We make small drives and moulded parts for other people's appliances, and I want a product under our own name: a robot vacuum cleaner that can also damp-mop. It's for flats and family homes with hard floors and thin rugs. Plan on 100,000 a year and a works cost of about 85 euros. We mould, machine, press and assemble in house, and we have the usual outside foundries, rubber and spring shops, sheet-metal firms, electronics assemblers and motor and battery suppliers. Our spares business matters, so the battery, the drives of the driving wheels and everything that clogs with hair must come out without opening the body.

It has to pass under furniture with 115 mm of clearance, turn round inside a 400 mm circle and weigh under 5 kg. I want 0.4 L of dust, at least 0.12 L of mop water, 1,500 Pa at the fan on full power, and a travel speed of 0.25 m/s. It runs on 14.4 V and should last 2.5 hours at an average of 30 W. It must cross 5 mm rug edges and door bars, find its way in a dark room, touch furniture gently and never go down the stairs. It has to pass IEC 60335-2-2.

Two accessories are already tooled. The dock gives 20 V at 1 A through two sprung contacts, 63 mm apart and 124 mm ahead of the robot's centre, which press up against a face 8 mm above the floor; it calls the robot home with 38 kHz infrared beams. The mop plate hangs by two pegs in 14 mm sockets, 202 mm apart and 82.5 mm behind the centre, and wants its water on a line 52.5 mm behind the centre.

## Design

**What has to share a 400 mm circle**

The robot must free itself from any corner it drives into, so I start with the turning circle. A square front cleans corners better. But if its corners sit at 45 degrees in a 400 mm circle, the body is only 400/√2 = 283 mm wide, and the two wheel wells, which reach 148.7 mm from the centre, already need 297 mm. I choose a round body, 350 mm over the bumper, with the wheel axis 1.5 mm from its centre. Turning on the spot, the body sweeps 353 mm. The corner brushes sweep about 430 mm, but their bristles bend where they meet a wall.

A camera would let me stop at the 80 mm deck, but it is blind in a dark room. A bought laser scanner works there, and its turret brings the height to 103 mm.

Front to rear I place the caster, battery, roller, dust bin and fan, with the scanner above the fan. The tank fills the space beside the fan. The bin lifts out under a top lid; drawn out to the rear, it would have to pass through the fan.

**Staying on one caster**

Two wheels and a caster can all rest on an uneven floor, but the caster stays down only if the centre of mass lies ahead of the axle. A rear caster would cure that, but it would run where the mop plate hangs. So the 400 g battery goes forward, and two steel blocks of 30 × 40 × 15 mm, 139 g each, stand beside the caster. They add 0.28 kg × 122 mm = 34 kg mm about the axle. I estimate the dry centre of mass at 15 mm ahead of it, which is 64 kg mm at 4.3 kg. A full tank and bin take back about 22, so without the blocks almost nothing would be left.

**Wheels that cross a door bar**

With half the 42 N weight on each 65 mm wheel, a 5 mm edge asks for 21 N × 17.3 mm = 0.36 N m. A brushed 12 V, 6,000 rpm can motor gives about 0.019 N m per ampere, so driving directly it would need 19 A. Four spur stages give 36/12 × 40/12 × 32/12 × 23/10 = 61:1. With the current limited to 0.78 A and 90% per stage, the wheel gets 0.78 × 0.019 × 61 × 0.66 = 0.6 N m. At 90 rpm it travels 0.31 m/s.

The output gear sees 0.6 N m / 12.6 mm = 48 N at its teeth. Over a 5.1 mm face at module 0.7, with a form factor of 0.32, that is 42 MPa, so this gear is glass-filled nylon; the root stress of its acetal pinion is still to be worked out. The others alternate between acetal and plain nylon, so that unlike plastics meet. The wheel hangs 6.5 mm inboard of its 688 ball bearing, which therefore carries about 30 N from the weight, a light load for it.

The gearbox is also the suspension arm. It swings 24.5 degrees about a low pivot 60 mm from the axle, which lowers the wheel by 25 mm when the belly rides up. A tension spring presses the wheel down with about 11 N. The floor carries at least 15 N there, so in normal driving the arm rests on its upper stop and the belly stays 10 mm up. Near full drop the spring slackens and its lever shortens, and I expect only about 4 N.

**From floor to fan**

The mouth is 161 × 26 mm. Three rubber V blades on the roller wipe 0.2 mm past the floor line, and three rows of tufts reach 1 mm past it. A 385 motor turns the roller through 7.3:1 at about 1,200 rpm. The head is fixed. A floating one would follow carpet better, but it needs a flexible air joint and more height above the roller, where the motor lies.

Two side brushes reach 75 mm from their axes and sweep dirt in front of the mouth. Each has a flat motor and two 64:10 stages, 41:1, which gives about 130 rpm. Their load is light, so they run in plain bearings behind a felt washer; that saves two ball bearings.

Air climbs a duct into the bin's sloping nose, passes a mesh and a 170 × 42 mm pleated filter, and reaches a bought 2,000 Pa blower. A rubber flap shuts the inlet when the fan stops. A peristaltic pump feeds the four mop outlets and pinches the hose shut at rest, so the tank cannot drain through it.

**Stairs, furniture and the dock**

Three infrared sensors look down at 157 mm radius. The front one is 41 mm ahead of the trailing caster's contact, so stopping from 0.31 m/s takes at least 0.31²/(2 × 0.041) = 1.2 m/s², before any reaction time. The bumper covers the front half, gives 4 mm, and is held out by a two-leaf stainless spring with about 2 N. Two switches sense it. The dock's contacts meet 15 × 18 mm nickelled brass pads, and two 38 kHz receivers look out through an infrared pane.

**Making 100,000**

At this volume the cost aim points to moulded parts that do several jobs. The chassis is one PC-ABS V0 moulding with 3 mm walls that forms the wells, the bin bay and the battery box. It needs draft, and nearly all its features must draw up or down. The deck is 3.5 mm, because someone will step on it. The dust bin is clear, so that the user sees how full it is under the open lid. Gaskets, the small sensor panes and filter foam are die-cut. The bumper spring and scraper strip are stamped.

Motors, blower, scanner, pump, battery, switches and bearings are bought. I don't buy finished gearmotors, because moulded gears are our own trade and cost less. The side brush and roller pinions are brass, since they hold on round shafts by a press alone; the wheel motor's shaft has a flat, so a moulded pinion will do.

Leads run from the edges of one main board over the battery, most of those to the rear through combs beside the bin. Each wheel module and the battery plug into a socket in the roof of their well, with enough loose lead to lay the part aside first.

Wheel modules, brush drives and roller head are built on the bench. Tank, cliff and front sensors, blower and brush drives go into the chassis from above, and roller head and wheel modules from below. Then come the main board and the top with its eight screws, the bumper, and last the battery and wearing parts. In service a wheel module comes away with three screws and the battery hatch with two. The roller guard unlatches, the side brushes pull off and the caster pulls out.

**Against the brief**

- Turning circle: met by the body, 353 mm; the soft brush tips sweep about 430 mm and have to bend back 15 mm at a 400 mm wall. With the brush axes 140.4 mm from the turning centre, bristles that stay inside could reach only 59 mm. That is 98.5 + 59 = 157.5 mm to the side, and beside the 175 mm bumper it would leave a 17 mm strip of dirt along every wall, so they keep their 75 mm; the buyer has still to say whether soft tips may pass 400 mm. Height: met, 103 of 115 mm. Mass: met, 4.3 of 5 kg.
- Dust: met, 0.45 L against 0.4 L. Water: met, about 0.15 L against 0.12 L.
- Suction: not shown. The blower is rated at 2,000 Pa, but its 52 mm impeller at 15,000 rpm reaches 41 m/s, and 1.2 × 41² = 2,000 Pa is the loss-free ideal at shut-off. The supplier must prove 1,500 Pa or enlarge the impeller; the loss at the mouth is to be tested.
- Speed: met, 0.31 m/s at 90 rpm against 0.25 m/s.
- Running time: 14.4 V × 6.0 Ah = 86 Wh gives 2.9 h at 30 W. It is to be tested. At full power the drives take about 44 W, which leaves 2.0 h. The pack has 3.0 Ah cells, because 2.6 Ah cells of the same size would give 75 Wh and just 2.5 h, with no reserve for ageing, and 1.7 h at full power. The larger cells cost more money and over six hours' charging.
- 5 mm edges: the torque is there; grip, and the guard only 3 to 4 mm off the floor with screw heads at about 2 mm, are to be tested. A 5 mm bar meets the guard's front slope, which lifts it the missing 1 to 2 mm, but a sharp edge could catch on square steps behind the slope, so the two pairs there, 0.7 mm high, have bevelled fronts. The screw heads sit 3.5 mm behind the axle; on a straight crossing the wheels have by then raised them to about 2 + 5 = 7 mm. On slants over 24 degrees, the wheel beside an outer head is still down; that head then rises only 5 × 47.5/242 = 1 mm, to 3 mm, and can catch. The heads must be sunk or ramped, and slanting crossings tested.
- Dark rooms: provided for, to be tested. Gentle touch: 4 mm of bumper at 1.2 m/s² stops only √(2 × 1.2 × 0.004) = 0.1 m/s, so the front eyes must slow the robot first; to be tested. Stairs: provided for ahead, to be tested; missed in reverse until the rear sensors are added. IEC 60335-2-2: to be tested.
- Dock and mop plate: positions met. With tank and bin full, only 42 kg mm × 9.81/125.5 mm = 3.3 N holds the pads on the dock's springs, whose force must be asked for.
- Service without opening the body: met.
- Cost: not costed; a priced parts list must meet 85 euros before release. Brushed motors, our own moulded gears, plain brush bearings and die-cut seals serve it.

Some weak spots remain. The fixed head will do poorly on deep carpet. Charging the larger cells at 1 A takes over six hours. The steel blocks are 280 g of dead mass, and a hard start can still lift the caster, so the controller must ramp the wheels. The turret has no bump switch; the motion sensors have to notice a knock there, or the cap needs a switch; that stays open. Nothing looks down at the rear, so the robot may reverse only over floor that it has just crossed. That rule fails when someone sets it on the dock by hand and it backs out, so two downward sensors must be added at the rear, clear of the mop plate. Their places wait for the outline of the tooled plate. The front sensors' board is also too wide for the rear rim: it needs 10 mm, and the tank on the left and a case screw's post between exhaust and speaker on the right leave about 9 mm. A narrower board, or a smaller tank and a moved post, has to be worked out.

The model that follows has no rear sensors, and that holds up its release.

design.py (build123d, millimetres) builds the pieces and their assembly, and ends with product, the parts list, where each made piece names the folder of its shop programs. Its other words: bodies: what moves as one, the first standing still; joins: how the copies of a body hold; joints: a tree, each at 0 in the pose drawn; after: joints that move first; holds_by: the pair that keeps a setting, or hand, or load; stops: copies that meet at the end of a range; couples: gears, screws, belts and cables; followers: pushed along until they touch; rolls: how it runs on the floor; springs: their two ends; cables: drawn only; order: each copy with the way it comes from, and how far; show: about six seconds of the product at work; comes_out: pulls right out; along: threaded on before the wire is fixed; bends: pressed aside as the other moves; limbs: a latch, tab or flap that bends as part of its piece; yearly: how many are made in a year; spec: the ratings, loads, sizes and flows of such a product; drives: what moves each axis. Part 1 of 4:

FILE: design.py
"""Robot vacuum cleaner RS 8034 HM. The front is -y, so +x is the robot's left."""
import math
from functools import cache

from build123d import *


# Mouldings
WALL, RIB, DRAFT, SEAM = 3.0, 2.0, 0.6, 0.3
DECK_T, BUMPER_T, DIRECTOR = 3.5, 3.5, (0.5, 0.3)  # the walls that take a foot or a knock; foot and height of a weld's energy director
CASE_PILOT, CASE_CLEAR, CASE_BOSS = 2.3, 3.2, 6.0  # for 2.9 mm thread-forming screws
TRIM_PILOT, TRIM_CLEAR, TRIM_BOSS = 1.75, 2.5, 4.6  # for 2.2 mm thread-forming screws

# Body
BUMPER_R, BODY_R, FRONT_R, HEIGHT = 175, 171, 163.5, 103
BELLY, FLAT_R, BELLY_SLOPE = 10, 140, 0.32
FLOOR, PROW_Y, PROW_SLOPE = BELLY + WALL, -138, 0.55  # the prow leads a 20 mm edge under the belly
LEDGE, RIM_Z, LEDGE_R, LEDGE_SIDE_R, LEDGE_SIDE_Y = 19.5, 22, 152, 159, -74.5
SEAM_Z, DECK, TOP, SKIRT_Z = 46, 77, 80, 23.5
NOTCH = [(159.5, -4), (159.5, 1.8), (BODY_R, 8.2)]
CASE_SCREWS = [(68, -133), (77, -52), (162, 13.5), (108.5, 108)]
CASE_RECESS, CASE_SEAT, SEAT_T = 7.5, 26.5, 2.5
LABEL = (-24.5, 24.5, 22, 48)
OUTLETS, OUTLET_Y, OUTLET_D, CHANNEL_ROOM = (14.5, 68.5), 52.5, 3, (70.9, 2.1)
MOP_SOCKET, MOP_SOCKET_D, MOP_SOCKET_TOP = (101, 82.5), 14, 18
ROCKER_ANGLE, ROCKER_Z = 159, SEAM_Z - 6.4  # in the 19.2 x 13 opening of a KCD1 rocker switch
SPEAKER_ANGLE, SPEAKER_R, SPEAKER_Z = 143, 162.5, 34
VENT_ANGLES = [106.8 + 1.7 * k for k in range(9)]

# Caster and charging pads
CASTER_Y, CASTER_SOCKET, CASTER_TRAIL, CASTER_R, CASTER_W = -124, 42, 8, 11, 17.5
CASTER_ROOF, CASTER_BOSS_TOP, STEM_D, STEM_HEAD, STEM_NECK, AXLE_SEAT = 33, 45, 4, (3.2, 1.3), (2.6, 1.5), 2.9
PAD_X, PAD_W, PAD_L, PAD_T, PAD_R, PAD_TAB, PAD_FOLD, PLINTH = 31.5, 15, 18, 0.5, 0.4, 9, 2.5, 8.5

# Battery
HATCH_X, HATCH_FRONT, HATCH_REAR, HATCH_EAR = 70.5, -100, -48, (43, 63, -115.5)
HATCH_SCREW, HATCH_TAB_X, FINGER_X = (50, -111, 15.2), 22, 29.5
BATTERY, BATTERY_X, BATTERY_Y, BATTERY_ROOF = (135, 38, 38), 1.5, -76, 53  # eight 18650 cells in a sleeve
BATTERY_SOCKET, WHEEL_SOCKET = (-45, -53.2, BATTERY_ROOF, 12, 13), (97, -47.5, 67, 18, 6.8)  # place under the well's roof, length, and how far the plug stands out
PLUG_BAY = (-33, -49.3)  # the corner of the room behind the pack, for its plug and lead
COUNTERWEIGHT, COUNTERWEIGHT_AT, COUNTERWEIGHT_HOLES = (30, 40, 15), (42, -120.5, 25), [(-9, 14.5), (9, -14.5)]

# Drive wheels
WHEEL_X, WHEEL_D, WHEEL_W, AXLE = 121, 65, 16, (1.5, 32.5)
TREADS, TREAD_DEPTH, HUB_D = 22, 1.6, 57
COVER_R, COVER_T, COVER_DIMPLE = 157, 2.5, (140, -57.5)
COVER_EDGE = [(82.5, -80, 2), (123.5, -80, 3), (128, -72.5, 2), (156, -72.5), (156, 24, 8), (137, 49.5, 4), (106.5, 49.5, 4), (106.5, -25.5, 2), (86, -25.5), (86, -42), (82.5, -42)]
WHEEL_OPENING = [(110.5, -31.5), (147, -31.5), (147, 24.5), (134, 24.5), (134, 40), (110.5, 40)]
COVER_SCREWS = [(87.5, -73.5, 18.5), (151.5, -27, 20), (114.5, 44.5, 15.5)]
WELL = [(93, -28.5), (93, -66), (100, -72), (126.5, -72), (144.5, -61.8), (148.7, -48.5), (148.7, 28), (139, 41), (110, 41), (110, -28.5)]
WELL_ROOF, COVER_RIB = WHEEL_SOCKET[2], (106.7, 110.5, -50, 18, 16)
COVER_BEAM, COVER_TOWER, POST_TOP = (145.9, 148.3, -46, 28), [(135.6, 25), (148.3, 25), (148.3, 27.5), (139, 39.6), (135.6, 39.6)], 72
PIVOT, PIVOT_D, PIVOT_BORE, PIVOT_EYE, PIVOT_BOSS, DROP = (-57, 20), 3, 2.98, 3.1, (114, 137), 24.5
ARM_X, ARM_FLOOR, ARM_DEPTH, ARM_WALL, ARM_LID = 130, 2, 11, 1.6, 1.5
ARM_SCREWS, ARM_BOSS = [(-11, 22), (16.7, 27), (AXLE[0], 48.7), (-56.6, 52.7)], 5
ARM_TAIL, ARM_TAIL_D, ARM_STOP, STOP_LAND = (-42, 21.5), 4, 51.5, (12, 3)
OUTPUT_FACE, GEAR_FACE, PIN_BOSS, PIN_BOSS_TOP, WHEEL_PIN_Z = 5.1, 3, 4.8, 3.9, (-1.3, 0.7, 0.7)
SPRING_X, SPRING_Z, SPRING_FRONT, SPRING_REAR, SPRING_D, SPRING_WIRE, PEG_D = 137, 59, -45, 29.5, 7, 0.8, 3.5
DROP_SWITCH, DROP_FINGER = (119, -62.5, 25.4), 10.2  # the finger leaves the plunger free before the arm reaches its lower stop

# Gear trains, from the output back to the motor: module, teeth of the wheel, teeth of the pinion, way to the pinion
WHEEL_TRAIN = [(0.7, 36, 12, 162), (0.6, 40, 12, 170), (0.6, 32, 12, 162), (0.5, 23, 10, 210)]
SIDE_TRAIN = [(0.5, 64, 10, 0), (0.5, 64, 10, 180)]
ROLLER_TRAIN = [(0.6, 25, 27, 70), (0.6, 27, 15, 75), (0.5, 44, 10, 115)]
SHIFT, BACKLASH, GEAR_PIN, GEAR_PIN_L, GEAR_BORE, PIN_SEAT, PIN_STEADY, PIN_FLOOR = 0.3, 0.14, 2, 14, 2.15, 1.98, 2.1, 0.7
# Standard can motors: diameter, length, shaft, boss, spacing of the face's two holes, and their thread
WHEEL_MOTOR, SIDE_MOTOR, ROLLER_MOTOR = (24.4, 30.8, 2, 6.4, 17, 3), (32, 19.5, 2, 6.2, 17, 2.5), (27.7, 38, 2.3, 10, 16, 2.5)  # the 370, 500 and 385 frames
MOTOR_ROOM, SHAFT_FLAT, PINION_L, PINION_GRIP, WHEEL_PINION_Z = 11.5, 0.5, 4, 0.02, 6.8
GATE_R = 3.5

# Side brushes
BRUSH, BRUSH_R, BRUSH_TURN, BRUSH_DROOP, BRISTLE_D = (98.5, -98.5), 75, -96.5, 18, 1.7
DISH_R, DISH_FLOOR_R, DISH_Z, BRUSH_HOLE, BRUSH_RING, BRUSH_HUB, BRUSH_ARM_R, BRUSH_ROOT_Z = 34, 21, 14.5, 27, 32, 22, 22.5, 9
SIDE_TURN, SIDE_CASE_R, SIDE_EAR_R, SIDE_EAR_ANGLE = -123, 18.6, 22.5, 105
SIDE_FLOOR, SIDE_TOP, SIDE_T, SIDE_PIN_Z, BRUSH_SQUARE, BRUSH_BARB = 22.3, 34, 1.7, 19.3, 5, (5.35, 10)

# Main roller
ROLLER, ROLLER_HALF, ROLLER_CORE, ROLLER_TUBE, ROLLER_TWIST = (-15, 18.5), 78.5, 13, 10, 80
ROLLER_R, TUFT_R, TUFT_D, STRETCH = ROLLER[1] + 0.2, ROLLER[1] + 1, 2.4, 1.025  # the blades wipe the floor, and the tufts are bent back by it
TUBE_HALF, TUFT_PITCH, ROLLER_SQUARE, ROLLER_PIN_X = 70, 5, 4.6, 58.9
BAY_X, BAY_FRONT, BAY_REAR, BAY_DRIVE_X, BAY_DRIVE_Y = 86, -42, 16, 98.5, -25.5
GUARD_X, GUARD_Z, MOUTH, GUARD_RIB_X, LATCH_X, LATCH_W, HOOK_X = 83.3, 4.2, (80.7, -31, -4.7), 27.5, 52, 17, 45
STRIP, STRIP_HALF, STRIP_SCREWS, STRIP_SCREW_Y, STRIP_T, LIP_T, LIP_GAP, LIP_SEAT = (0.2, 8), 83, (29.5, 73.5), 5, 0.6, 1, 0.8, 5
FLANGE_Z, FLANGE_TOP, FRAME_TOP, CATCH_Z, VAULT_R = 14, 16.2, 18.4, 14, 20.3
HEAD_SCREWS = [(70, -39.7), (70, 12)]
CHIMNEY_X, CHIMNEY_FOOT, CHIMNEY_TOP, CHIMNEY_LEAN, INLET = 40, (7, 33.5), 68, 30, (68, 24)
DRIVE_X, DRIVE_WALL, DRIVE_DEPTH, DRIVE_BOSS = BAY_X - 0.2, 1.6, 8.6, 2.2
DRIVE_BEARING, DRIVE_PILOT = (7, 11, 3), 14  # an MR117 ball bearing, and the boss round it
DRIVE_EARS, DRIVE_LID_SCREWS = [(-22.5, 43), (4, 23)], [(-21.3, 27.5), (0.5, 64.5)]

# Bumper and sensors
TRAVEL, BUMPER_Z, BUMPER_END, LIP_R = 4, 22.5, (-13, -2), 156
RIM_R, RIM_RELIEF, RIM_SCREWS, SCALLOP = 162.3, 50, [(88, -143.3), (165.3, -32)], 160.5
DROP_ANGLES, DROP_R, DROP_WINDOW, DROP_BEZEL, DROP_BOARD_Z = (0, 56.5, -56.5), 157, (19, 6.6), (21.6, 8.6), 26
SENSOR_BOARD, SENSOR_HOLES, BOARD_T = (32, 10), 12.8, 1.6
SENSOR_PAIR, SENSOR_PANE, PANE_SEAT = 4.5, (7.2, 5, 1), 3
FRONT_BOARD, FRONT_Y, FRONT_HOLES, FRONT_PLUG, EYE_X, BEACON_X = (100, 10), -150, 18, -28, 40, 5.4
WALL_ANGLE, WALL_R, EYE_Z, PANE, WALL_PORT = -50, 157, 59, (22, 52, 66), (-120, -102)
HOOD_H, HOOD_L, HOOD_EAR, BAFFLE_L = 6.2, 8.5, (3.4, 4), 14.5
BUMPER_PEG, BUMPER_STOPS, BUMP_SWITCH, LEAF_FOOT = (111, -113), (30, 74), (66, -149.4, RIM_Z + 6), (7, -137.5, 40)
SWITCH, SWITCH_HOLES, PLUNGER_D, PLUNGER_OUT = (12.8, 8.5, 5.8), 3.8, 2.5, 5.5
LEAF_T, LEAF_W, LEAF_R, LEAF_BEND, LEAF_L, LEAF_ROOT, LEAF_SOLE = 0.4, 7, 1.6, 26, 44, 14, (11, 3.5)
LEAF_FREE = 8  # the leaves are formed so many degrees further than they sit, and press the bumper onto its stop with about 2 N

# Bin, fan, tank and boards
BIN_X, BIN_FRONT, BIN_REAR, BIN_Z, BIN_TOP, NOSE_X = 90, 8, 76, 19.5, 72, 41
FILTER_Y, FILTER_T, MESH_T, GASKET_T, GASKET_GAP = 69.5, 7, 1.2, 3, 2.1
FLAP, FLAP_STRIP, BIN_MOUTH = (74, 28.5, 0.5), 5.5, (-5, 4.8)
FILTER, FILTER_GASKET, BIN_CATCH = (170, 41.9), (169.4, 41.3, 4.3, 7), (38, 6, 48.5, 56)
FAN_Y, FAN_D, FAN_Z, FAN_TOP, FAN_INLET, FAN_EAR_Z = 123, 66, 20, 44.4, 30, 26
FAN_EARS, DUCT_SCREWS, DUCT_Z, DUCT_TOP, DUCT_X = [(-34, 101), (34, 101), (30, 150)], (28, 133), 46.5, 60.5, 38
NOZZLE, FOAM_R, FOAM_Z, MOUNT_GAP = (-40, 138, 156), 161.8, 22.3, 1.3
TANK = [(48, 84), (111, 84), (111, 55), (153, 55), (140, 85), (124, 100), (100, 100), (100, 124), (72, 146), (48, 154)]
TANK_Z, TANK_TOP, TANK_EARS, FILLER = 21.8, 64, [(43.5, 112), (132, 50.5)], (126, 64)
FILLER_GASKET, FILLER_SEAT, TANK_VENT = (24, 14.6, GASKET_T), 68, (75, 110)
PUMP, PUMP_EAR, PUMP_INLET_Z, CHANNEL_Z, BARB_D, BARB_BORE = (100.7, 58, 20.5), (107.5, 66, 18), 25.2, 16, 3.7, 1.5
BLOWER_GASKET, BLOWER_MOUNT, FELT_WASHER, EXHAUST_FOAM, BATTERY_PAD = (40, 30, GASKET_T), (8.5, 4.7, 1.5), (20, 8.2, 1), (44, 23, 5), (90, 28, 3)
MAIN_BOARD, MAIN_AT, MAIN_HOLES = (132, 92), (0, -82, 60), [(56, 25), (56, -13), (15, -34)]
SENSORS = ["front cliff", "left cliff", "right cliff", "wall sensor"]
COMB_X, COMB_YS, BULKHEAD_Y = -100, (20, 36, 70), FRONT_Y + HOOD_EAR[1]
JST = {"GH": (1.25, 4, 2.2), "PH": (2, 4, 2.2), "XH": (2.5, 7, 3), "VH": (3.96, 12, 4.5)}  # each series' pitch, and its contacts' depth behind the board's edge and height over it
SOCKETS = {"battery": ("VH", "-x", -2), "right wheel": ("PH", "-x", 13), "right drop": ("GH", "-x", 38), "right brush": ("PH", "-x", -21), "right cliff": ("GH", "-x", -29.6), "wall sensor": ("GH", "-x", -39.5),
           "left drop": ("GH", "+x", -2), "left wheel": ("PH", "+x", 13), "pump": ("PH", "+x", 38), "left brush": ("PH", "+x", -21), "left cliff": ("GH", "+x", -29.6),
           "right bump": ("GH", "-y", -52), "front board": ("GH", "-y", FRONT_PLUG), "front cliff": ("GH", "-y", -6), "buttons": ("GH", "-y", 26), "charging pads": ("PH", "-y", 40), "left bump": ("GH", "-y", 52),
           "power switch": ("VH", "+y", -53), "speaker": ("GH", "+y", -44.5), "blower": ("PH", "+y", -35), "scanner": ("GH", "+y", -24), "roller": ("XH", "+y", 33)}
BUTTON_BOARD, BUTTON_AT, BUTTON_X, BUTTON_HOLES = (56, 18), (0, -138, 68), 9, 23

# Top
LID_R, HINGE, LID_OPEN, HINGE_X, KNUCKLE, HINGE_PIN_X = 151.5, (81, 75.9), 94.8, 131.5, (112, 126), 118
MAGNET, MAGNET_AT, LID_GRIP = (8, 1.5), (62, -112), (-72, 141, 22)
TURRET_D, TURRET_BASE, TURRET_LEGS = 72, 85, (31, (90, 210, 330))
SCANNER_D, SCANNER_Z, SCANNER_EAR_Z, SCANNER_EARS = 62, 62, 70, [(36, 108), (26, 152)]
COVER_PEGS, PEG_Z = [(70, 125), (146, 66)], 71


def outline(points, r=0):
    """A polygon with corners of radius r; a third number is that corner's own radius."""
    with BuildSketch() as sketch:
        Polygon(*(p[:2] for p in points), align=None)
        for p in points:
            if radius := p[2] if len(p) > 2 else r:
                fillet(sketch.vertices().sort_by_distance((p[0], p[1], 0))[0], radius)
    return sketch.face()


def rect(x0, x1, y0, y1, r=0):
    return outline([(x0, y0), (x1, y0), (x1, y1), (x0, y1)], r)


def disc(x, y, d):
    return Face(Wire.make_circle(d / 2, Plane((x, y, 0))))


def grown(face, by):
    return Face(face.outer_wire().offset_2d(by, kind=Kind.INTERSECTION))


def prism(face, z0, z1, draft=DRAFT):
    """The face, laid at z0 and extruded to z1; it narrows on its way by the draft."""
    solid = Solid.extrude(Pos(0, 0, z0) * face.face(), (0, 0, z1 - z0))
    walls = [f for f in solid.faces() if abs(f.normal_at().Z) < 0.5]
    return solid.draft(walls, Plane((0, 0, z0), z_dir=(0, 0, z1 - z0)), draft) if draft else solid


def block(x0, x1, y0, y1, z0, z1, draft=0, r=0):
    return prism(rect(x0, x1, y0, y1, r), z0, z1, draft)


def post(x, y, d, z0, z1, draft=DRAFT):
    """A round boss, d across at z0, that narrows toward z1."""
    length, foot = abs(z1 - z0), Plane((x, y, z0), x_dir=(1, 0, 0), z_dir=(0, 0, z1 - z0))
    return Solid.make_cone(d / 2, d / 2 - length * tan(draft), length, foot) if draft else Solid.make_cylinder(d / 2, length, foot)


def pin(x, y, d, z0, z1):
    return post(x, y, d, z0, z1, 0)


def pilot(x, y, d, mouth, floor):
    """A cored hole for a thread-forming screw, d across where the screw grips."""
    return post(x, y, d + 0.07, mouth, floor)


def turned(profile, x=0, y=0, r=0):
    """A profile of (radius, z) points, revolved about the upright through x, y."""
    return Pos(x, y) * Solid.revolve(Plane.XZ * outline(profile, r), 360, Axis.Z)


def bore(x, y, d, mouth, floor, lead=0.3):
    """A hole with a lead-in chamfer at its mouth."""
    return turned([(0, mouth), (d / 2 + lead, mouth), (d / 2, mouth + math.copysign(lead, floor - mouth)), (d / 2, floor), (0, floor)], x, y)


def director(face, z, way):
    """The ridge along an outline, with its tip at z. The pieces are drawn as they stand under the horn, which melts it and closes the seam."""
    foot, height = DIRECTOR
    return prism(grown(face, foot / 2), z - way * height, z, 25) - prism(grown(face, -foot / 2), z - way * height, z, -25)


def along_x(face, x0, x1, draft=0):
    """A section drawn in y, z and extruded along x."""
    return Plane.YZ * prism(face, x0, x1, draft)


def along_y(face, y0, y1, draft=0):
    """A section drawn in x, z and extruded along y."""
    return Plane.XZ * prism(face, -y0, -y1, draft)


def both(*shapes):
    """The shapes and their mirror images on the other side of the robot."""
    return [*shapes, *(s.mirror(Plane.YZ) for s in shapes)]


def paired(points):
    return [(side * p[0], *p[1:]) for side in (1, -1) for p in points]


def tan(degrees):
    return math.tan(math.radians(degrees))


def polar(r, degrees, about=(0, 0)):
    return about[0] + r * math.cos(math.radians(degrees)), about[1] + r * math.sin(math.radians(degrees))


def swung(point, degrees, about=(0, 0)):
    x, y = point[0] - about[0], point[1] - about[1]
    return polar(math.hypot(x, y), math.degrees(math.atan2(y, x)) + degrees, about)


def teeth(module, count, shift=0.0):
    """Involute teeth of 20 degrees, the first on +x; each flank is an arc through three points of the involute."""
    pitch = module * count / 2
    base, tip, root = pitch * math.cos(math.radians(20)), pitch + module * (1 + shift), pitch - module * (1.25 - shift)
    involute = lambda r: math.tan(a := math.acos(min(base / r, 1))) - a
    half = lambda r: math.degrees((math.pi / 2 + 2 * shift * tan(20) - BACKLASH / 2) / count + involute(pitch) - involute(r))
    radii, points = (root, (root + tip) / 2 + 0.1 * module, tip), []
    for k in range(count):
        points += [polar(r, 360 * k / count - half(r)) for r in radii] + [polar(r, 360 * k / count + half(r)) for r in radii[::-1]]
    edges = []
    for k in range(0, len(points), 3):
        edges += [Edge.make_three_point_arc(*points[k:k + 3]), Edge.make_line(points[k + 2], points[(k + 3) % len(points)])]
    return Face(Wire(edges))


def train(stages, start):
    """Centre and angle of each shaft of a gear train, from the output back to the motor, with the teeth in mesh."""
    shafts = [(*start, 0)]
    for module, wheel, pinion, way in stages:
        *centre, angle = shafts[-1]
        shafts.append((*polar(module * (wheel + pinion) / 2, way, centre), way + 180 + 180 / pinion - (angle - way) * wheel / pinion))
    return shafts


def tip_r(stage):
    return stage[0] * (stage[1] / 2 + 1)


WHEEL_SHAFTS, SIDE_SHAFTS, ROLLER_SHAFTS = train(WHEEL_TRAIN, AXLE), train(SIDE_TRAIN, (0, 0)), train(ROLLER_TRAIN, ROLLER)
SIDE_EARS = [polar(SIDE_EAR_R, way * SIDE_EAR_ANGLE) for way in (1, -1)]
TAIL_DOWN = swung(ARM_TAIL, -DROP, PIVOT)
HINGE_GAP = HINGE[0] + (TOP - HINGE[1]) * tan(LID_OPEN / 2) + 0.6
NOSE_Y = CHIMNEY_FOOT[0] + GASKET_GAP / math.cos(math.radians(CHIMNEY_LEAN)) - (CHIMNEY_TOP - CHIMNEY_FOOT[1]) * tan(CHIMNEY_LEAN)
DUCT_Y = BIN_REAR + 1.8
COUNTERWEIGHT_POSTS = [(COUNTERWEIGHT_AT[0] + x, COUNTERWEIGHT_AT[1] + y) for x, y in COUNTERWEIGHT_HOLES]
BOARD_POSTS = [(MAIN_AT[0] + x, MAIN_AT[1] + y) for x, y in MAIN_HOLES]
FRONT_POST = (FRONT_BOARD[0] / 2 + HOOD_EAR[0], BULKHEAD_Y, EYE_Z - HOOD_H)
WALL_POSTS = [swung((x, HOOD_EAR[1] - WALL_R), WALL_ANGLE) for x, in paired([(SENSOR_BOARD[0] / 2 + HOOD_EAR[0],)])]


@cache
def belly(lift=0.0):
    """All that lies above the underside, raised by lift: flat, climbing to the rim and the prow, and dished round the side brushes."""
    z, dish = BELLY + lift, DISH_Z + lift
    with BuildPart() as part:
        add(turned([(0, z), (FLAT_R, z, 30), (180, z + (180 - FLAT_R) * BELLY_SLOPE), (180, 90), (0, 90)]))
        add([turned([(0, dish), (DISH_FLOOR_R, dish, 14), (2 * DISH_R - DISH_FLOOR_R, 2 * z - dish), (0, 2 * z - dish)], *at) for at in paired([BRUSH])], mode=Mode.SUBTRACT)
        add(along_x(outline([(PROW_Y, z - 1), (PROW_Y, z), (PROW_Y - 15, z + 15 * PROW_SLOPE), (PROW_Y - 15, z - 1)]), -70, 70), mode=Mode.SUBTRACT)
    return part.solid()


def ledge_cut(lift):
    """The step round the front, under which the bumper's rim slides."""
    with BuildPart() as part:
        add(block(-185, 185, -185, 1.5 + lift, 0, LEDGE + lift))
        add(post(0, 0, 2 * (LEDGE_R - lift - 2.5), 1, LEDGE + lift + 1, -10), mode=Mode.SUBTRACT)
        add(post(0, 0, 2 * (LEDGE_SIDE_R - lift - 0.6), 1, LEDGE + lift + 1, -2) & block(-170, 170, LEDGE_SIDE_Y + lift + 0.6, 20, 0, 30, -2), mode=Mode.SUBTRACT)
        add(block(-150, 150, -60, 20, -1, 1.5), mode=Mode.SUBTRACT)
    return part.part


def body_plan(inset=0.0, less=0.0):
    """Chassis and top shell from above: smaller behind the bumper, and notched where it ends."""
    (x, front), (_, corner), (_, rear) = NOTCH
    r, big, x = FRONT_R - inset, BODY_R - inset - less, x - inset
    front, corner, rear = front - inset, corner + 0.6 * inset, rear + 1.1 * inset
    side = [(0, -r), (math.sqrt(r * r - front * front), front), (x, front), (x, corner), (math.sqrt(big * big - rear * rear), rear), (0, big)]
    other = [(-a, b) for a, b in side]
    lines = [Edge.make_line(p, q) for half in (side, other) for p, q in zip(half[1:4], half[2:5])]
    return Face(Wire([Edge.make_three_point_arc(other[1], side[0], side[1]), Edge.make_three_point_arc(side[4], side[5], other[4]), *lines]))


def scallops(z0, z1):
    """Room for the bumper's front screw bosses as it gives."""
    x, y = polar(SCALLOP + 12, math.degrees(math.atan2(RIM_SCREWS[0][1] + TRAVEL, RIM_SCREWS[0][0])))
    return both(post(x, y, 24, z1, z0, -DRAFT))


@cache
def cover_plan():
    return (outline(COVER_EDGE) & disc(0, 0, 2 * COVER_R)).face()


@cache
def hatch_plan():
    inner, outer, front = HATCH_EAR
    half = [(HATCH_X, HATCH_REAR, 7), (HATCH_X, HATCH_FRONT, 6), (outer, HATCH_FRONT, 1), (outer, front, 8), (inner, front, 5), (inner, HATCH_FRONT, 1)]
    return outline(half + [(-x, y, r) for x, y, r in half[::-1]])


def bay_plan(more):
    x, front, rear, drive, step = BAY_X + more, BAY_FRONT - more, BAY_REAR + more, BAY_DRIVE_X + more, BAY_DRIVE_Y - more
    return outline([(-x, front), (x, front), (x, step), (drive, step), (drive, rear), (-x, rear)])


def finger_recesses():
    return both(block(LATCH_X - LATCH_W / 2, LATCH_X + LATCH_W / 2, -53.5, BAY_FRONT + 1, 9, BELLY + 1.3, r=1.5))


def switch_screw(x, y, z, way):
    """Where the screw of a detector switch bears; the switch's face is at y and looks along way."""
    return x + SWITCH_HOLES, y - way * SWITCH[1] / 2, z + SWITCH[2]


def switch_seat(x, y, z, way, foot):
    """A stand with a peg and a boss for the switch, and the pilot to be cut from it."""
    a, b, top = switch_screw(x, y, z, way)
    stand = [block(x - 5.5, x + 3, b - 1.4, b + 1.4, z, foot, -DRAFT), post(a, b, TRIM_BOSS, z, foot, -DRAFT), pin(x - SWITCH_HOLES, b, TRIM_CLEAR - 0.15, z - 1, top - 2)]
    return stand, pilot(a, b, TRIM_PILOT, z, z - 7.8)


@cache
def chassis_skin():
    rim = BELLY + (BODY_R - 3 - FLAT_R) * BELLY_SLOPE
    with BuildPart() as part:
        add([prism(body_plan(), RIM_Z - 0.3, SEAM_Z), prism(body_plan(), RIM_Z - 0.3, 5)])
        add(turned([(0, 0), (BODY_R - 12, 0), (BODY_R - 12, rim - 5), (BODY_R - 3, rim - 0.1), (BODY_R + 0.3, rim + 2.4), (BODY_R + 0.3, 60), (0, 60)]), mode=Mode.INTERSECT)
        add(belly(), mode=Mode.INTERSECT)
        add(ledge_cut(0), mode=Mode.SUBTRACT)
        room = prism(body_plan(WALL), RIM_Z + 0.5, 60, -DRAFT) + prism(body_plan(WALL), RIM_Z + 0.5, 5)
        add((room & belly(WALL)).solid() - ledge_cut(RIM_Z - LEDGE), mode=Mode.SUBTRACT)
        add(block(-185, 185, -185, 0.5, RIM_Z, 60, -DRAFT), mode=Mode.SUBTRACT)
    return part.solid()


def chassis_slots():
    """For the hatch's tabs and the barbs of the guard's latches"""
    return both(block(HATCH_TAB_X - 6.5, HATCH_TAB_X + 6.5, HATCH_REAR - 4.9, HATCH_REAR + 3.5, FLOOR, 20), block(LATCH_X - 3.6, LATCH_X + 3.6, BAY_FRONT - 3.6, BAY_FRONT - 0.2, CATCH_Z, 20, -1))


def socket_hole(length):
    return block(-3.1, 3.1, -length / 2 - 0.1, length / 2 + 0.1, -0.1, WALL + 0.1)


def socket_places():
    """The battery's socket, then the two wheel modules'."""
    return [Pos(*BATTERY_SOCKET[:3]) * Rot(0, 0, 90), *(Pos(*at[:3]) for at in paired([WHEEL_SOCKET]))]


def make_chassis():
    half_l, half_w, (rib_x, _, _, rib_y, rib_z) = BATTERY[0] / 2 + 2.3, BATTERY[1] / 2 + 1, COVER_RIB
    (bay_x, bay_y), front, rear = PLUG_BAY, BATTERY_Y - half_w, BATTERY_Y + half_w
    battery, battery_room = (outline([(-half_l, front, r), (half_l, front, r), (half_l, rear, r), (bay_x, rear), (bay_x, bay_y, r), (-half_l, bay_y, 5)]) for r in (3, 1.5))
    well, seats = outline(WELL, 2.5), [HATCH_SCREW, *COVER_SCREWS]
    side_ears = [swung((BRUSH[0] + x, BRUSH[1] + y), SIDE_TURN, BRUSH) for x, y in SIDE_EARS]
    sensors = [Rot(0, 0, a) * Pos(0, -DROP_R) for a in DROP_ANGLES]
    board = [(x, y, BATTERY_ROOF if y > HATCH_FRONT else CASTER_ROOF) for x, y in BOARD_POSTS]
    wall_x, wall_y, bay_top = BIN_X + 0.5, BIN_REAR + 0.8, 68
    stand, switch_pilot = switch_seat(*BUMP_SWITCH, -1, LEDGE + 1)
    sleeve = post(*CASE_SCREWS[1], 13.2, 9, bay_top)
    tongue_x, tongue_y = (v - 0.1 for v in CHANNEL_ROOM)
    with BuildPart() as part:
        add(chassis_skin())
        # wells, towers and frames, grown from the floor
        grow = [prism(grown(battery, WALL), 9, BATTERY_ROOF + WALL), prism(grown(hatch_plan(), RIB + SEAM), 9, FLOOR + RIB), prism(bay_plan(WALL + SEAM), 9, FRAME_TOP),
                post(0, CASTER_Y, CASTER_SOCKET + 2 * WALL, 9, CASTER_ROOF + WALL), block(MOP_SOCKET[0] - 3.4, MOP_SOCKET[0] + 3.4, MOP_SOCKET[1] - 13.7, MOP_SOCKET[1] - 6, 9, MOP_SOCKET_TOP + 1, DRAFT),
                *both(prism(grown(well, WALL), 9, WELL_ROOF + WALL), post(*BRUSH, BRUSH_HOLE + 2 * RIB, 9, SIDE_FLOOR), post(*MOP_SOCKET, MOP_SOCKET_D + 2 * RIB, 9, MOP_SOCKET_TOP + RIB),
                      *(post(x, y, CASE_RECESS + 2 * RIB + 0.3, 9, CASE_SEAT + 2) for x, y in CASE_SCREWS), *(post(x, y, 14, 9, z + RIB) for x, y, z in seats),
                      *(post(x, y, CASE_BOSS + 0.2, 9, z + 8.9) for x, y, z in seats), *(post(x, y, TRIM_BOSS + 0.4, 9, SIDE_TOP - SIDE_T) for x, y in side_ears),
                      *(post(x, y, CASE_BOSS + 0.6, 9, COUNTERWEIGHT_AT[2]) for x, y in COUNTERWEIGHT_POSTS), block(rib_x - 2.8, rib_x + 1.5, -27, rib_y + 2.5, 9, rib_z + 2.3, DRAFT))]
        # walls of the bin's bay, ribs under it, exhaust guides, seats of pump, tank, fan and speaker
        grow += [*both(block(wall_x, wall_x + WALL, BAY_REAR + 1, wall_y + WALL + 0.5, 9, bay_top, DRAFT), block(DUCT_X + 9, wall_x + 1.5, wall_y, wall_y + WALL, 9, bay_top, DRAFT)),
                 block(-DUCT_X - 10, DUCT_X + 10, wall_y, wall_y + WALL, 9, 40, DRAFT), block(-tongue_x, tongue_x, OUTLET_Y - tongue_y, OUTLET_Y + tongue_y, 9, FLOOR + 0.8),
                 *(block(-wall_x - 1, wall_x + 1, y - 0.8, y + 0.8, 9, BIN_Z, DRAFT) for y in (24, 42, 66)),
                 block(-87.5, NOZZLE[0] + 2, NOZZLE[1] - 2.4, NOZZLE[1] - 0.2, 9, SEAM_Z - 1, DRAFT),
                 *(Rot(0, 0, a) * block(r, BODY_R - 1.7, -1.1, 1.1, 9, SEAM_Z - 1.5, DRAFT) for a, r in ((104.6, 163), (122.5, 161.7))),
                 *(post(x, y, TRIM_BOSS + 0.3, 9, FAN_EAR_Z + 2 + MOUNT_GAP) for x, y in FAN_EARS), *(block(x - a, x + a, y - b, y + b, 9, FAN_EAR_Z - MOUNT_GAP, DRAFT) for x, y in FAN_EARS for a, b in ((4.4, 0.9), (0.9, 4.4))),
                 Rot(0, 0, VENT_ANGLES[4]) * block(FOAM_R, FOAM_R + 5.5, -20, 20, 9, FOAM_Z, DRAFT), *(post(x, y, TRIM_BOSS + 0.3, 9, TANK_Z) for x, y in TANK_EARS),
                 block(50, 96, 117, 118.6, 9, TANK_Z, DRAFT), post(*PUMP_EAR[:2], TRIM_BOSS + 0.2, 9, PUMP_EAR[2]), block(PUMP[0] - 5, PUMP[0] + 5, 31, 33, 9, PUMP[2] - 6, DRAFT),
                 *(Rot(0, 0, SPEAKER_ANGLE) * block(SPEAKER_R - 3, BODY_R - 1.7, y - 1, y + 1, 9, SEAM_Z - 1, DRAFT) for y in (15.2, -15.2)),
                 Rot(0, 0, SPEAKER_ANGLE) * block(SPEAKER_R - 1.5, SPEAKER_R + 0.5, -15, 15, 9, SPEAKER_Z - 10, DRAFT),
                 *both(*(block(x - 0.8, x + 0.8, wall_y + 1, end, 9, FAN_Z - 1, DRAFT) for x, end in ((14, 157), (56, 134), (82, 134)))),
                 *(block(-x, x, y - 0.8, y + 0.8, 9, FAN_Z - 1.5, DRAFT) for x, y in ((127, 93), (106, 122))),
                 *(Rot(0, 0, a) * block(r, BODY_R - 1.7, -0.8, 0.8, 9, TANK_Z - 0.5, DRAFT) for a, r in ((45, 112), (135, 112), (152, 104)))]
        # the bulkhead with the front hood's posts, webs that lead a knock back to the wells, sleeves that keep the leads off two case posts, and combs for the leads
        grow += [block(-FRONT_POST[0], FRONT_POST[0], BULKHEAD_Y - 1.3, BULKHEAD_Y + 1.3, 9, LEAF_FOOT[2] - 1, DRAFT),
                 sleeve.mirror(Plane.YZ), sleeve - Pos(*CASE_SCREWS[1]) * Rot(0, 0, 35) * block(-9, -2.6, -8, 8, CASE_SEAT + 2, TOP, -DRAFT),
                 post(71.7, -55.6, 5.5, 9, CASE_SEAT + 1.5), post(-73, -57.8, 4.6, 9, BATTERY_ROOF),
                 *both(post(*FRONT_POST[:2], TRIM_BOSS + 1, 9, FRONT_POST[2]), block(58, 60.6, -138, front - 1, 9, 50, DRAFT),
                       block(half_l + 1, WELL[0][0] - 1, -64.3, -61.7, 9, 44, DRAFT)),
                 *(block(COMB_X - 8.5, -wall_x - 1, y - 1.4, y + 1.4, 9, bay_top - 0.5, DRAFT) for y in COMB_YS)]
        inner = (belly(1) - ledge_cut(1)).solid()
        add([(g & inner).solid() for g in grow])
        add([(g & inner).solid() - belly(COVER_T + RIB) for g in both(prism(grown(cover_plan(), RIB + SEAM), 9, 25, 0))])
        # pad plinths and the ramp ahead of the caster
        plinth = outline([(14, CASTER_Y - 7), (24, CASTER_Y - 12.7, 3), (42, CASTER_Y - 12.7, 4), (42, CASTER_Y + 12.7, 4), (24, CASTER_Y + 12.7, 3), (14, CASTER_Y + 7)])
        ramp = along_x(outline([(-137, 9.2), (-151, 16.5), (-151, 18), (-137, 11)]), -25, 25) & prism(outline([(-20.5, -137), (-15, -151), (15, -151), (20.5, -137)]), 19, 8)
        add([*both(prism(plinth, BELLY + 0.5, PLINTH, 15)), ramp.solid()])
        # hollows from below
        add([*both(prism(grown(cover_plan(), SEAM), 5, 25, 0) - belly(COVER_T))], mode=Mode.SUBTRACT)
        add([prism(battery_room, 9, BATTERY_ROOF), prism(grown(hatch_plan(), SEAM), 9, FLOOR, 0), prism(bay_plan(SEAM + 0.1), 9, FRAME_TOP + 0.5),
             turned([(0, 8), (CASTER_SOCKET / 2 + 0.8, 8), (CASTER_SOCKET / 2, BELLY + 0.5), (CASTER_SOCKET / 2 - 0.3, CASTER_ROOF), (0, CASTER_ROOF)], 0, CASTER_Y),
             block(*LABEL, 9, BELLY + 0.5, r=2), *finger_recesses(),
             *both(prism(well, 9, WELL_ROOF), block(rib_x - 0.4, 111, -29, rib_y + 0.4, 9, rib_z + 0.3, DRAFT), post(*BRUSH, BRUSH_HOLE, 9, SIDE_FLOOR + 1), post(*BRUSH, BRUSH_RING, 9, DISH_Z + 0.6), post(*MOP_SOCKET, MOP_SOCKET_D, 9, MOP_SOCKET_TOP),
                   *(post(x, y, CASE_RECESS, 9, CASE_SEAT - SEAT_T) for x, y in CASE_SCREWS), *(post(x, y, 9.8, 9, z) for x, y, z in seats),
                   Solid.make_sphere(20, Plane((FINGER_X, HATCH_FRONT, BELLY + 1.3 - 20), z_dir=(1, 0, 0))))], mode=Mode.SUBTRACT)
        # the rib that keeps the battery off its lead, stops of the wheel arms, lugs for the roller head, and bosses on top of the wells
        add([block(-half_l - 1, BATTERY_X - BATTERY[0] / 2 - 0.2, BATTERY_Y - 14, BATTERY_Y - 12, BATTERY_ROOF + 0.5, FLOOR + 3, DRAFT), post(0, CASTER_Y, STEM_D + 4.6, CASTER_ROOF + 1, CASTER_BOSS_TOP),
             *(s * post(side * SENSOR_HOLES, 0, TRIM_BOSS, RIM_Z - 0.5, DROP_BOARD_Z) for s in sensors for side in (1, -1)),
             *both(block(ARM_X - 0.2, ARM_X + STOP_LAND[1], AXLE[0] - STOP_LAND[0] / 2, AXLE[0] + STOP_LAND[0] / 2, WELL_ROOF + 0.5, ARM_STOP, DRAFT), post(SPRING_X, SPRING_REAR, 9, WELL_ROOF + 1, POST_TOP),
                   *(block(x - 5, x + 5, *sorted((y + math.copysign(2.4, -y), BAY_FRONT - 1 if y < 0 else BAY_REAR + 1)), FLANGE_TOP, FRAME_TOP) for x, y in HEAD_SCREWS),
                   *(post(x, y, TRIM_BOSS, FRAME_TOP - 0.5, FRAME_TOP + 4) for x, y in HEAD_SCREWS), *(post(x, y, TRIM_BOSS + 0.4, z + 1, MAIN_AT[2]) for x, y, z in board),
                   post(*LEAF_FOOT[:2], TRIM_BOSS + 0.2, CASTER_ROOF + 1, LEAF_FOOT[2]), *stand)])
        # holes, slots and vents
        add([post(0, CASTER_Y, STEM_D + 0.36, CASTER_ROOF, CASTER_BOSS_TOP + 1), post(0, CASTER_Y, STEM_D + 1.4, CASTER_ROOF, CASTER_ROOF + 1.2, 30), post(0, CASTER_Y, STEM_D + 0.6, CASTER_BOSS_TOP, CASTER_BOSS_TOP - 0.8, 30),
             *chassis_slots(), *(at * socket_hole(s[3]) for at, s in zip(socket_places(), (BATTERY_SOCKET, WHEEL_SOCKET, WHEEL_SOCKET))),
             *(block(COMB_X - 3.5, COMB_X + 3.5, y - 2, y + 2, 39, bay_top, -DRAFT) for y in COMB_YS),
             *(s * block(-DROP_BEZEL[0] / 2, DROP_BEZEL[0] / 2, -DROP_BEZEL[1] / 2, DROP_BEZEL[1] / 2, LEDGE - 0.5, LEDGE + 0.4, r=2) for s in sensors),
             block(MOP_SOCKET[0] - 1.5, MOP_SOCKET[0] + 1.5, MOP_SOCKET[1] - 11.7, MOP_SOCKET[1] - 5, 9, MOP_SOCKET_TOP - 1, DRAFT),
             *(s * block(-DROP_WINDOW[0] / 2, DROP_WINDOW[0] / 2, -DROP_WINDOW[1] / 2, DROP_WINDOW[1] / 2, 15, RIM_Z + 0.5, r=1) for s in sensors),
             *(s * pin(side * SENSOR_HOLES, 0, TRIM_PILOT, DROP_BOARD_Z, LEDGE + 1) for s in sensors for side in (1, -1)),
             *(pilot(x, y, TRIM_PILOT, FAN_EAR_Z + 2 + MOUNT_GAP, 20) for x, y in FAN_EARS), *(pilot(x, y, TRIM_PILOT, TANK_Z, 14) for x, y in TANK_EARS), pilot(*PUMP_EAR[:2], TRIM_PILOT, PUMP_EAR[2], 12.5),
             block(wall_x - 1, wall_x + 4, OUTLET_Y - 3.2, OUTLET_Y + 3.2, FLOOR, 72, -DRAFT), *scallops(15, RIM_Z + 0.4),
             Rot(0, 0, ROCKER_ANGLE) * block(BODY_R - 5, BODY_R + 2, -9.6, 9.6, ROCKER_Z - 6.4, 50, -DRAFT),
             *(Rot(0, 0, a) * block(BODY_R - 3.4, BODY_R + 2, -1.1, 1.1, 27, 50, -DRAFT) for a in [*VENT_ANGLES, *(SPEAKER_ANGLE + 1.7 * k for k in range(-2, 3))]),
             *both(*(pin(x, y, CASE_CLEAR, 20, 30) for x, y in CASE_SCREWS), *(post(x, y, 7.9, CASE_SEAT, 31, -10) for x, y in CASE_SCREWS), *(pilot(x, y, CASE_PILOT, z, z + 7.6) for x, y, z in seats),
                   *(pilot(x, y, TRIM_PILOT, SIDE_TOP, 23) for x, y in side_ears), *(pilot(x, y, TRIM_PILOT, FLANGE_TOP, 25) for x, y in HEAD_SCREWS), *(pilot(x, y, TRIM_PILOT, MAIN_AT[2], max(z + 1.4, MAIN_AT[2] - 12)) for x, y, z in board),
                   *(pilot(x, y, CASE_PILOT, COUNTERWEIGHT_AT[2], 15) for x, y in COUNTERWEIGHT_POSTS), pilot(*LEAF_FOOT[:2], TRIM_PILOT, LEAF_FOOT[2], CASTER_ROOF - 1), *(post(x, OUTLET_Y, OUTLET_D, 9, 15) for x in OUTLETS), switch_pilot,
                   bore(SPRING_X, SPRING_REAR, PEG_D - 0.1, WELL_ROOF, POST_TOP + 1, 2.4), post(*CASE_SCREWS[1], 8.3, CASE_SEAT + 1, bay_top + 1, -DRAFT),
                   pilot(*FRONT_POST[:2], TRIM_PILOT, FRONT_POST[2], FRONT_POST[2] - 12),
                   *(block(PAD_X - PAD_TAB / 2 - 0.2, PAD_X + PAD_TAB / 2 + 0.2, y - 0.6, y + 0.6, 7, 14) for y in (CASTER_Y - PAD_L / 2 - 0.6, CASTER_Y + PAD_L / 2 + 0.6)))], mode=Mode.SUBTRACT)
    return part.part


def screw_seats(points):
    """A cover's bosses and, to be cut from them, the recesses and holes for its screws."""
    return [post(x, y, 9.2, 9, z) for x, y, z in points], [s for x, y, z in points for s in (post(x, y, 6.2, 9, z - SEAT_T), pin(x, y, CASE_CLEAR, 9, z + 1))]


def make_counterweight():
    """With only a front caster, the robot needs these to stay on it when tank and bin are full"""
    with BuildPart() as part:
        Box(*COUNTERWEIGHT, align=(Align.CENTER, Align.CENTER, Align.MIN))
        with Locations(*COUNTERWEIGHT_HOLES):
            Hole(3.5 / 2)
    return part.part


def make_battery_hatch():
    bosses, holes = screw_seats(paired([HATCH_SCREW]))
    with BuildPart() as part:
        extrude(Pos(0, 0, BELLY) * hatch_plan(), WALL, dir=(0, 0, 1))
        add([(b & prism(grown(hatch_plan(), -0.2), BELLY + 1, 20, 0)).solid() for b in bosses])
        add(both(block(HATCH_TAB_X - 6, HATCH_TAB_X + 6, HATCH_REAR - 2, HATCH_REAR + 2.5, FLOOR, FLOOR + 1.8)))
        add([*holes, *finger_recesses()], mode=Mode.SUBTRACT)
    return part.part


@cache
def make_left_wheel_cover():
    bosses, holes = screw_seats(COVER_SCREWS)
    lug = outline([(PIVOT[0] - 5.5, 9), (PIVOT[0] + 5.5, 9), (PIVOT[0] + 4, PIVOT[1] + 4, 3), (PIVOT[0] - 4, PIVOT[1] + 4, 3)])
    (stand, switch_pilot), (rim_x, rim_y, rim_z) = switch_seat(*DROP_SWITCH, 1, 9), COVER_SCREWS[1]
    with BuildPart() as part:
        extrude(Pos(0, 0, 5) * cover_plan(), 20, dir=(0, 0, 1))
        add(belly(), mode=Mode.INTERSECT)
        add(belly(COVER_T), mode=Mode.SUBTRACT)
        # pivot lugs, the arm's lower stop, a rib along the opening, the switch's stand and the spring's post, whose tip is held by the well's roof
        grow = [(along_x(lug, a - 1, a + 4) & block(a - 0.15, a + 3.15, -70, -40, 9, 30, DRAFT)).solid() for a in (PIVOT_BOSS[0] - 3.2, PIVOT_BOSS[1] + 0.2)]
        grow += [block(121, 129, TAIL_DOWN[0] - 3, TAIL_DOWN[0] + 3, 9, TAIL_DOWN[1] - ARM_TAIL_D / 2), *stand, block(*COVER_RIB[:4], 9, COVER_RIB[4], DRAFT),
                 post(SPRING_X, SPRING_REAR, PEG_D + 1.1, 9, POST_TOP)]
        add([(g & belly(1)).solid() for g in grow + [(b & prism(grown(cover_plan(), -0.2), 5, 25, 0)).solid() for b in bosses]])
        add([prism(outline(WHEEL_OPENING, 3), 5, 24, 0), *holes, switch_pilot, along_x(disc(*PIVOT, PIVOT_EYE), 105, 150), block(rim_x, rim_x + 8, rim_y - 2.4, rim_y + 2.4, 9, rim_z - SEAT_T, DRAFT)], mode=Mode.SUBTRACT)
        add(pin(*COVER_DIMPLE, 2, 5, 20) - belly(0.4), mode=Mode.SUBTRACT)
        # a hollow tower round the post and a deep beam to the pivot end carry the spring's pull while the module is out of its well
        x0, x1, front, low = COVER_BEAM
        (left, near), (right, _), *_, (_, far) = COVER_TOWER
        tower, core, high = outline(COVER_TOWER), outline([(left + RIB, near + RIB), (right - RIB, near + RIB), (left + RIB, far - RIB)], 2.2), SPRING_Z - 5
        beam = block(x0, x1, front, SPRING_REAR - 2.5, 9, high, DRAFT) & along_x(outline([(front, 9), (front, low), (15, high + 1), (40, high + 1), (40, 9)]), x0 - 1, x1 + 1)
        add([(g & belly(1)).solid() for g in (beam.solid(), prism(tower, 9, high) - prism(core, high, 9))])
    return part.part


def make_right_wheel_cover():
    with BuildPart() as part:
        add(make_left_wheel_cover().mirror(Plane.YZ))
    return part.part

def bumper_body(inset=0.0, top=TOP):
    return turned([(0, BUMPER_Z), (BUMPER_R - inset, BUMPER_Z), (BUMPER_R - inset - 0.6, top, 4.5 - inset), (0, top)])


def bumper_room():
    return turned([(0, 20), (BUMPER_R - BUMPER_T, 20), (BUMPER_R - BUMPER_T - 0.6, DECK + 0.2, 2), (0, DECK + 0.2)])


def pane_cut(more):
    x, low, high = PANE
    return along_y(rect(-x - more, x + more, low - more, high + more, 4), -150, -180, -DRAFT)


def behind_bumper():
    low, high = BUMPER_END
    return along_x(outline([(low, BUMPER_Z - 1), (190, BUMPER_Z - 1), (190, TOP + 1), (high, TOP + 1)]), -200, 200)


def make_bumper():
    rib_y = BUMP_SWITCH[1] - PLUNGER_OUT - 0.2
    with BuildPart() as part:
        add(bumper_body())
        add([bumper_room(), pin(0, 0, 2 * LIP_R, 70, 85), behind_bumper()], mode=Mode.SUBTRACT)
        # screw posts, the ribs that press the switches, the guide pegs, and four stops that take a knock to the deck's edge
        posts = [Rot(0, 0, math.degrees(math.atan2(y, x))) * block(math.hypot(x, y) - 2.1, BUMPER_R + 3, -2, 2, BUMPER_Z, DECK + 1, -0.55, 1.8) for x, y in RIM_SCREWS]
        inside = [*posts, block(BUMP_SWITCH[0] - 0.7, BUMP_SWITCH[0] + 0.7, -165, rib_y, BUMPER_Z, DECK + 1, -0.55)]
        inside += [block(x - 1, x + 1, -175, -120, DECK - 2.7, DECK + 1) - pin(0, -TRAVEL, 2 * (FRONT_R - (DECK - 2.7 - SKIRT_Z) * tan(DRAFT)), 70, TOP) for x in BUMPER_STOPS]
        add(both(*((s & bumper_body(1, TOP - 1)).solid() for s in inside), post(*BUMPER_PEG, 4, DECK + 1, DECK - 4)))
        add([*both(*(pilot(x, y, TRIM_PILOT, BUMPER_Z, BUMPER_Z + 9) for x, y in RIM_SCREWS)), pane_cut(0),
             *both(along_y(rect(EYE_X - 11, EYE_X + 11, EYE_Z - 4.5, EYE_Z + 4.5, 2), -150, -180, -DRAFT)), along_x(rect(*WALL_PORT, EYE_Z - 4.5, EYE_Z + 4.5, 2), -118, -180, -DRAFT)], mode=Mode.SUBTRACT)
    return part.part


def make_bumper_window():
    """An infrared pane before the dock's two receivers, welded in; eyes and wall sensor look through open ports, which mirror nothing back"""
    (x, low, high), inside = PANE, BUMPER_R - BUMPER_T
    with BuildPart() as part:
        add(along_y(rect(-x - 2, x + 2, low - 2, high + 2, 5), -150, -180))
        add(turned([(inside - 1.3, 20), (inside, 20), (inside - 0.6, DECK + 0.2), (inside - 1.9, DECK + 0.2)]), mode=Mode.INTERSECT)
        add((pane_cut(-0.15) & bumper_body()).solid() - bumper_body(BUMPER_T + 0.6))
    return part.part


def make_bumper_rim():
    under, hook = LEDGE - 2.5, LEDGE - 0.2
    section = [(RIM_R, under), (171.5, 19.6, 3), (BUMPER_R - 0.5, BUMPER_Z - 0.6), (BUMPER_R - 0.5, BUMPER_Z), (170.5, BUMPER_Z), (168.3, hook + 1.2), (167.8, hook), (RIM_R, hook)]
    with BuildPart() as part:
        add(turned(section))
        add([prism(outline([(-180, BUMPER_END[0] - 20), (-173.8, BUMPER_END[0]), (-172, -0.7), (-161, -6), (161, -6), (172, -0.7), (173.8, BUMPER_END[0]), (180, BUMPER_END[0] - 20), (180, 180), (-180, 180)]), 10, 30, 0)], mode=Mode.SUBTRACT)
        # skids beside the side sensors, and the screw bosses
        skids = [Rot(0, 0, a) * block(-w, w, -171.2, -inner, 20.4, low, 20, r=1.6) for a, w, inner, low in ((49.2, 2.3, 163.2, 16.6), (63.8, 2.3, 163.2, 16.6), (69.5, 9, 164.6, 17))]
        add(both(*(s - turned([(160, hook - 0.15), (168.6, hook - 0.15), (170.3, 21), (160, 21)]) for s in skids)))
        add(both(*(post(x, y, 6.4, hook - 0.4, BUMPER_Z) for x, y in RIM_SCREWS)))
        add([block(-14, 14, -167.3, -150, 10, 30, r=2), *both(Rot(0, 0, DROP_ANGLES[1]) * block(-16.5, 16.5, -168, -150, 10, 30, r=2), pin(*BRUSH, RIM_RELIEF, 10, 30),
             *(s for x, y in RIM_SCREWS for s in (pin(x, y, 4.6, 10, BUMPER_Z - 2), pin(x, y, TRIM_CLEAR, 10, 30))))], mode=Mode.SUBTRACT)
    return part.part


def shell_body(inset=0.0):
    return prism(body_plan(inset), SKIRT_Z, DECK - inset)


def bin_plan(more):
    x, front, rear, nose, tip = BIN_X + more, BIN_FRONT - more, BIN_REAR + more, NOSE_X + more, NOSE_Y - more
    return outline([(-x, rear), (-x, front), (-nose, front), (-nose, tip), (nose, tip), (nose, front), (x, front), (x, rear)], max(3.5 + more, 1))


def grip_well(more):
    """Lets a finger under the lid's edge"""
    angle, r, d = LID_GRIP
    return disc(*polar(r, angle), d + 2 * more)


def filler_well(more):
    """It holds spills, on the gasket round the tank's neck, and leaves a finger room at the plug's tab"""
    x, y = FILLER
    return rect(x - 24.5 - more, x + 10 + more, y - 10 - more, y + 10 + more, 9.5 + more)


def magnet_pocket(way):
    """In the lid (way = 1) or the deck; the pairs of magnets hold the lid shut, and the bin under it, when the robot is turned over"""
    return bore(*MAGNET_AT, MAGNET[0] + 0.1, DECK, DECK + way * (MAGNET[1] + 0.05), 0.2)


def make_top_shell():
    """The deck with its rear wall and posts"""
    under, (hinge_y, hinge_z) = DECK - DECK_T, HINGE
    buttons = [(BUTTON_AT[0] + BUTTON_HOLES, BUTTON_AT[1])]
    with BuildPart() as part:
        add(shell_body())
        add([shell_body(DECK_T), along_x(outline([(-7, 20), (-6.4, SEAM_Z + 0.2), (190, SEAM_Z + 0.2), (190, 20)]), -180, 180), *both(post(*CASE_SCREWS[2], 12.8, SEAM_Z, under))], mode=Mode.SUBTRACT)
        # the front wall is notched for sensors, springs, switches and side drives
        add([block(-60, 60, -170, -140, 20, EYE_Z + 8, 1), Rot(0, 0, WALL_ANGLE) * block(-24.5, 24.5, -WALL_R - 10, 5 - WALL_R, 20, EYE_Z + 8, 1), *both(block(55, 160, -160, -48, 20, SIDE_TOP + 6, 1),
             Rot(0, 0, math.degrees(math.atan2(RIM_SCREWS[0][1] + TRAVEL, RIM_SCREWS[0][0]))) * block(155, 170, -8, 8, 20, under - 1, DRAFT))], mode=Mode.SUBTRACT)
        hang = [*(post(x, y, 7.6, CASE_SEAT, under + 1, -DRAFT) for x, y in CASE_SCREWS), *(post(x, y, 9, under + 1, PEG_Z - RIB) for x, y in COVER_PEGS),
                *(post(x, y, TRIM_BOSS + 0.2, under + 1, SCANNER_EAR_Z) for x, y in SCANNER_EARS), *(post(x, y, TRIM_BOSS + 0.2, under + 1, BUTTON_AT[2] + BOARD_T) for x, y in buttons),
                block(KNUCKLE[1] + 1, HINGE_X + 9, hinge_y - 3, hinge_y + 3, under + 1, hinge_z - 3),
                prism(grip_well(RIB), under + 1, 70.3), block(NOSE_X + 3, BIN_X - 6, BIN_FRONT - 3.6, BIN_FRONT - 0.6, under + 1, 38, DRAFT),
                *(Rot(0, 0, a) * block(start, end, -0.8, 0.8, under + 1, under - 2.4) for a, start, end in ((-76, 45, 131), (-42, 92, 161), (-16, 102, 161), (8, 95, 168.5), (48, 120, 168.5), (61, 92, 168.5)))]
        add([*both(*hang), prism(filler_well(RIB), under + 1, 70), prism(bin_plan(RIB + 0.6), under + 1, under - 2.4, 0), block(-HINGE_X - 2, HINGE_X + 2, hinge_y - 4, HINGE_GAP + 2.2, under + 1, under - 0.9),
             *(post(x, y, TRIM_BOSS + 0.2, under + 1, EYE_Z + HOOD_H) for x, y in WALL_POSTS)])
        add([prism(bin_plan(0.6), under - 3, DECK + 1, -DRAFT), pin(0, FAN_Y, SCANNER_D + 1, 70, TOP), prism(filler_well(0), DECK, 72), pin(*FILLER, 14.9, 69, TOP), *scallops(20, TOP),
             block(-HINGE_X, HINGE_X, hinge_y - 0.5, HINGE_GAP + 0.4, hinge_z - 0.8, TOP),
             *(pilot(x, y, TRIM_PILOT, EYE_Z + HOOD_H, under) for x, y in WALL_POSTS), *both(prism(grip_well(0), DECK, 72.3, 15), magnet_pocket(-1)),
             *both(*(s for x, y in CASE_SCREWS for s in (post(x, y, 3.8, CASE_SEAT + 11, TOP, -DRAFT), pilot(x, y, CASE_PILOT, CASE_SEAT, CASE_SEAT + 9))),
                   *(s for x, y in COVER_PEGS for s in (post(x, y, TRIM_BOSS + 0.3, PEG_Z, TOP, -DRAFT), pin(x, y, TRIM_CLEAR, 65, TOP))),
                   *(pin(x, y, TRIM_PILOT, 65, TOP) for x, y in SCANNER_EARS + buttons), pin(BUTTON_X, BUTTON_AT[1], 11.6, 70, TOP),
                   block(KNUCKLE[0] - 0.3, KNUCKLE[1] + 0.3, hinge_y - 5.5, HINGE_GAP + 0.4, 70, TOP), block(KNUCKLE[1], HINGE_PIN_X + 20.5, hinge_y - 1.05, hinge_y + 1.05, hinge_z - 1.05, TOP),
                   prism(Pos(BUMPER_PEG[0], BUMPER_PEG[1] + TRAVEL / 2) * rect(-2.2, 2.2, -TRAVEL / 2 - 2, TRAVEL / 2 + 2.4, 2), 72, TOP, 0))], mode=Mode.SUBTRACT)
    return part.part


def make_rear_cover():
    """It hides the posts' bores, holds the lid's pins down and carries the turret"""
    r, (leg_r, legs) = BODY_R - 0.55, TURRET_LEGS
    with BuildPart() as part:
        add(turned([(0, DECK), (r, DECK), (r, TOP, 2), (0, TOP)]))
        add([block(-180, 180, -180, NOTCH[2][1] + 0.3, 70, 90), block(-HINGE_X, HINGE_X, 0, HINGE_GAP, 70, 90), pin(0, 0, 2 * LID_R + 1.6, 70, 90) & block(-160, 160, -160, HINGE[0] - 0.5, 70, 90)], mode=Mode.SUBTRACT)
        add([post(0, FAN_Y, TURRET_D, TOP - 1, TURRET_BASE, 1), *both(*(post(x, y, TRIM_BOSS + 0.1, DECK + 1, PEG_Z) for x, y in COVER_PEGS))])
        add([post(0, FAN_Y, TURRET_D - 2 * RIB, DECK, TURRET_BASE - RIB, 1), pin(0, FAN_Y, 55.4, DECK, 90), *(pin(*polar(leg_r, a, (0, FAN_Y)), TRIM_CLEAR, DECK, 90) for a in legs),
             *both(*(pin(x, y, TRIM_PILOT, PEG_Z, DECK + 0.5) for x, y in COVER_PEGS))], mode=Mode.SUBTRACT)
    return part.part


def make_turret_cap():
    """Three slim legs leave the scanner its view"""
    r, eave, (leg_r, legs) = TURRET_D / 2, HEIGHT - 6, TURRET_LEGS
    with BuildPart() as part:
        add(turned([(0, HEIGHT), (r - 0.15, HEIGHT, 3.5), (r, eave), (r - RIB, eave), (r - RIB - 0.1, HEIGHT - RIB, 1.5), (0, HEIGHT - RIB)]))
        add([Rot(0, 0, a) * block(leg_r - 2.8, leg_r + 3.8, -2.2, 2.2, TURRET_BASE, HEIGHT - 1.8, -DRAFT, 2) for a in legs])
        add([pilot(*polar(leg_r, a), TRIM_PILOT, TURRET_BASE, HEIGHT - 7) for a in legs], mode=Mode.SUBTRACT)
    return part.part
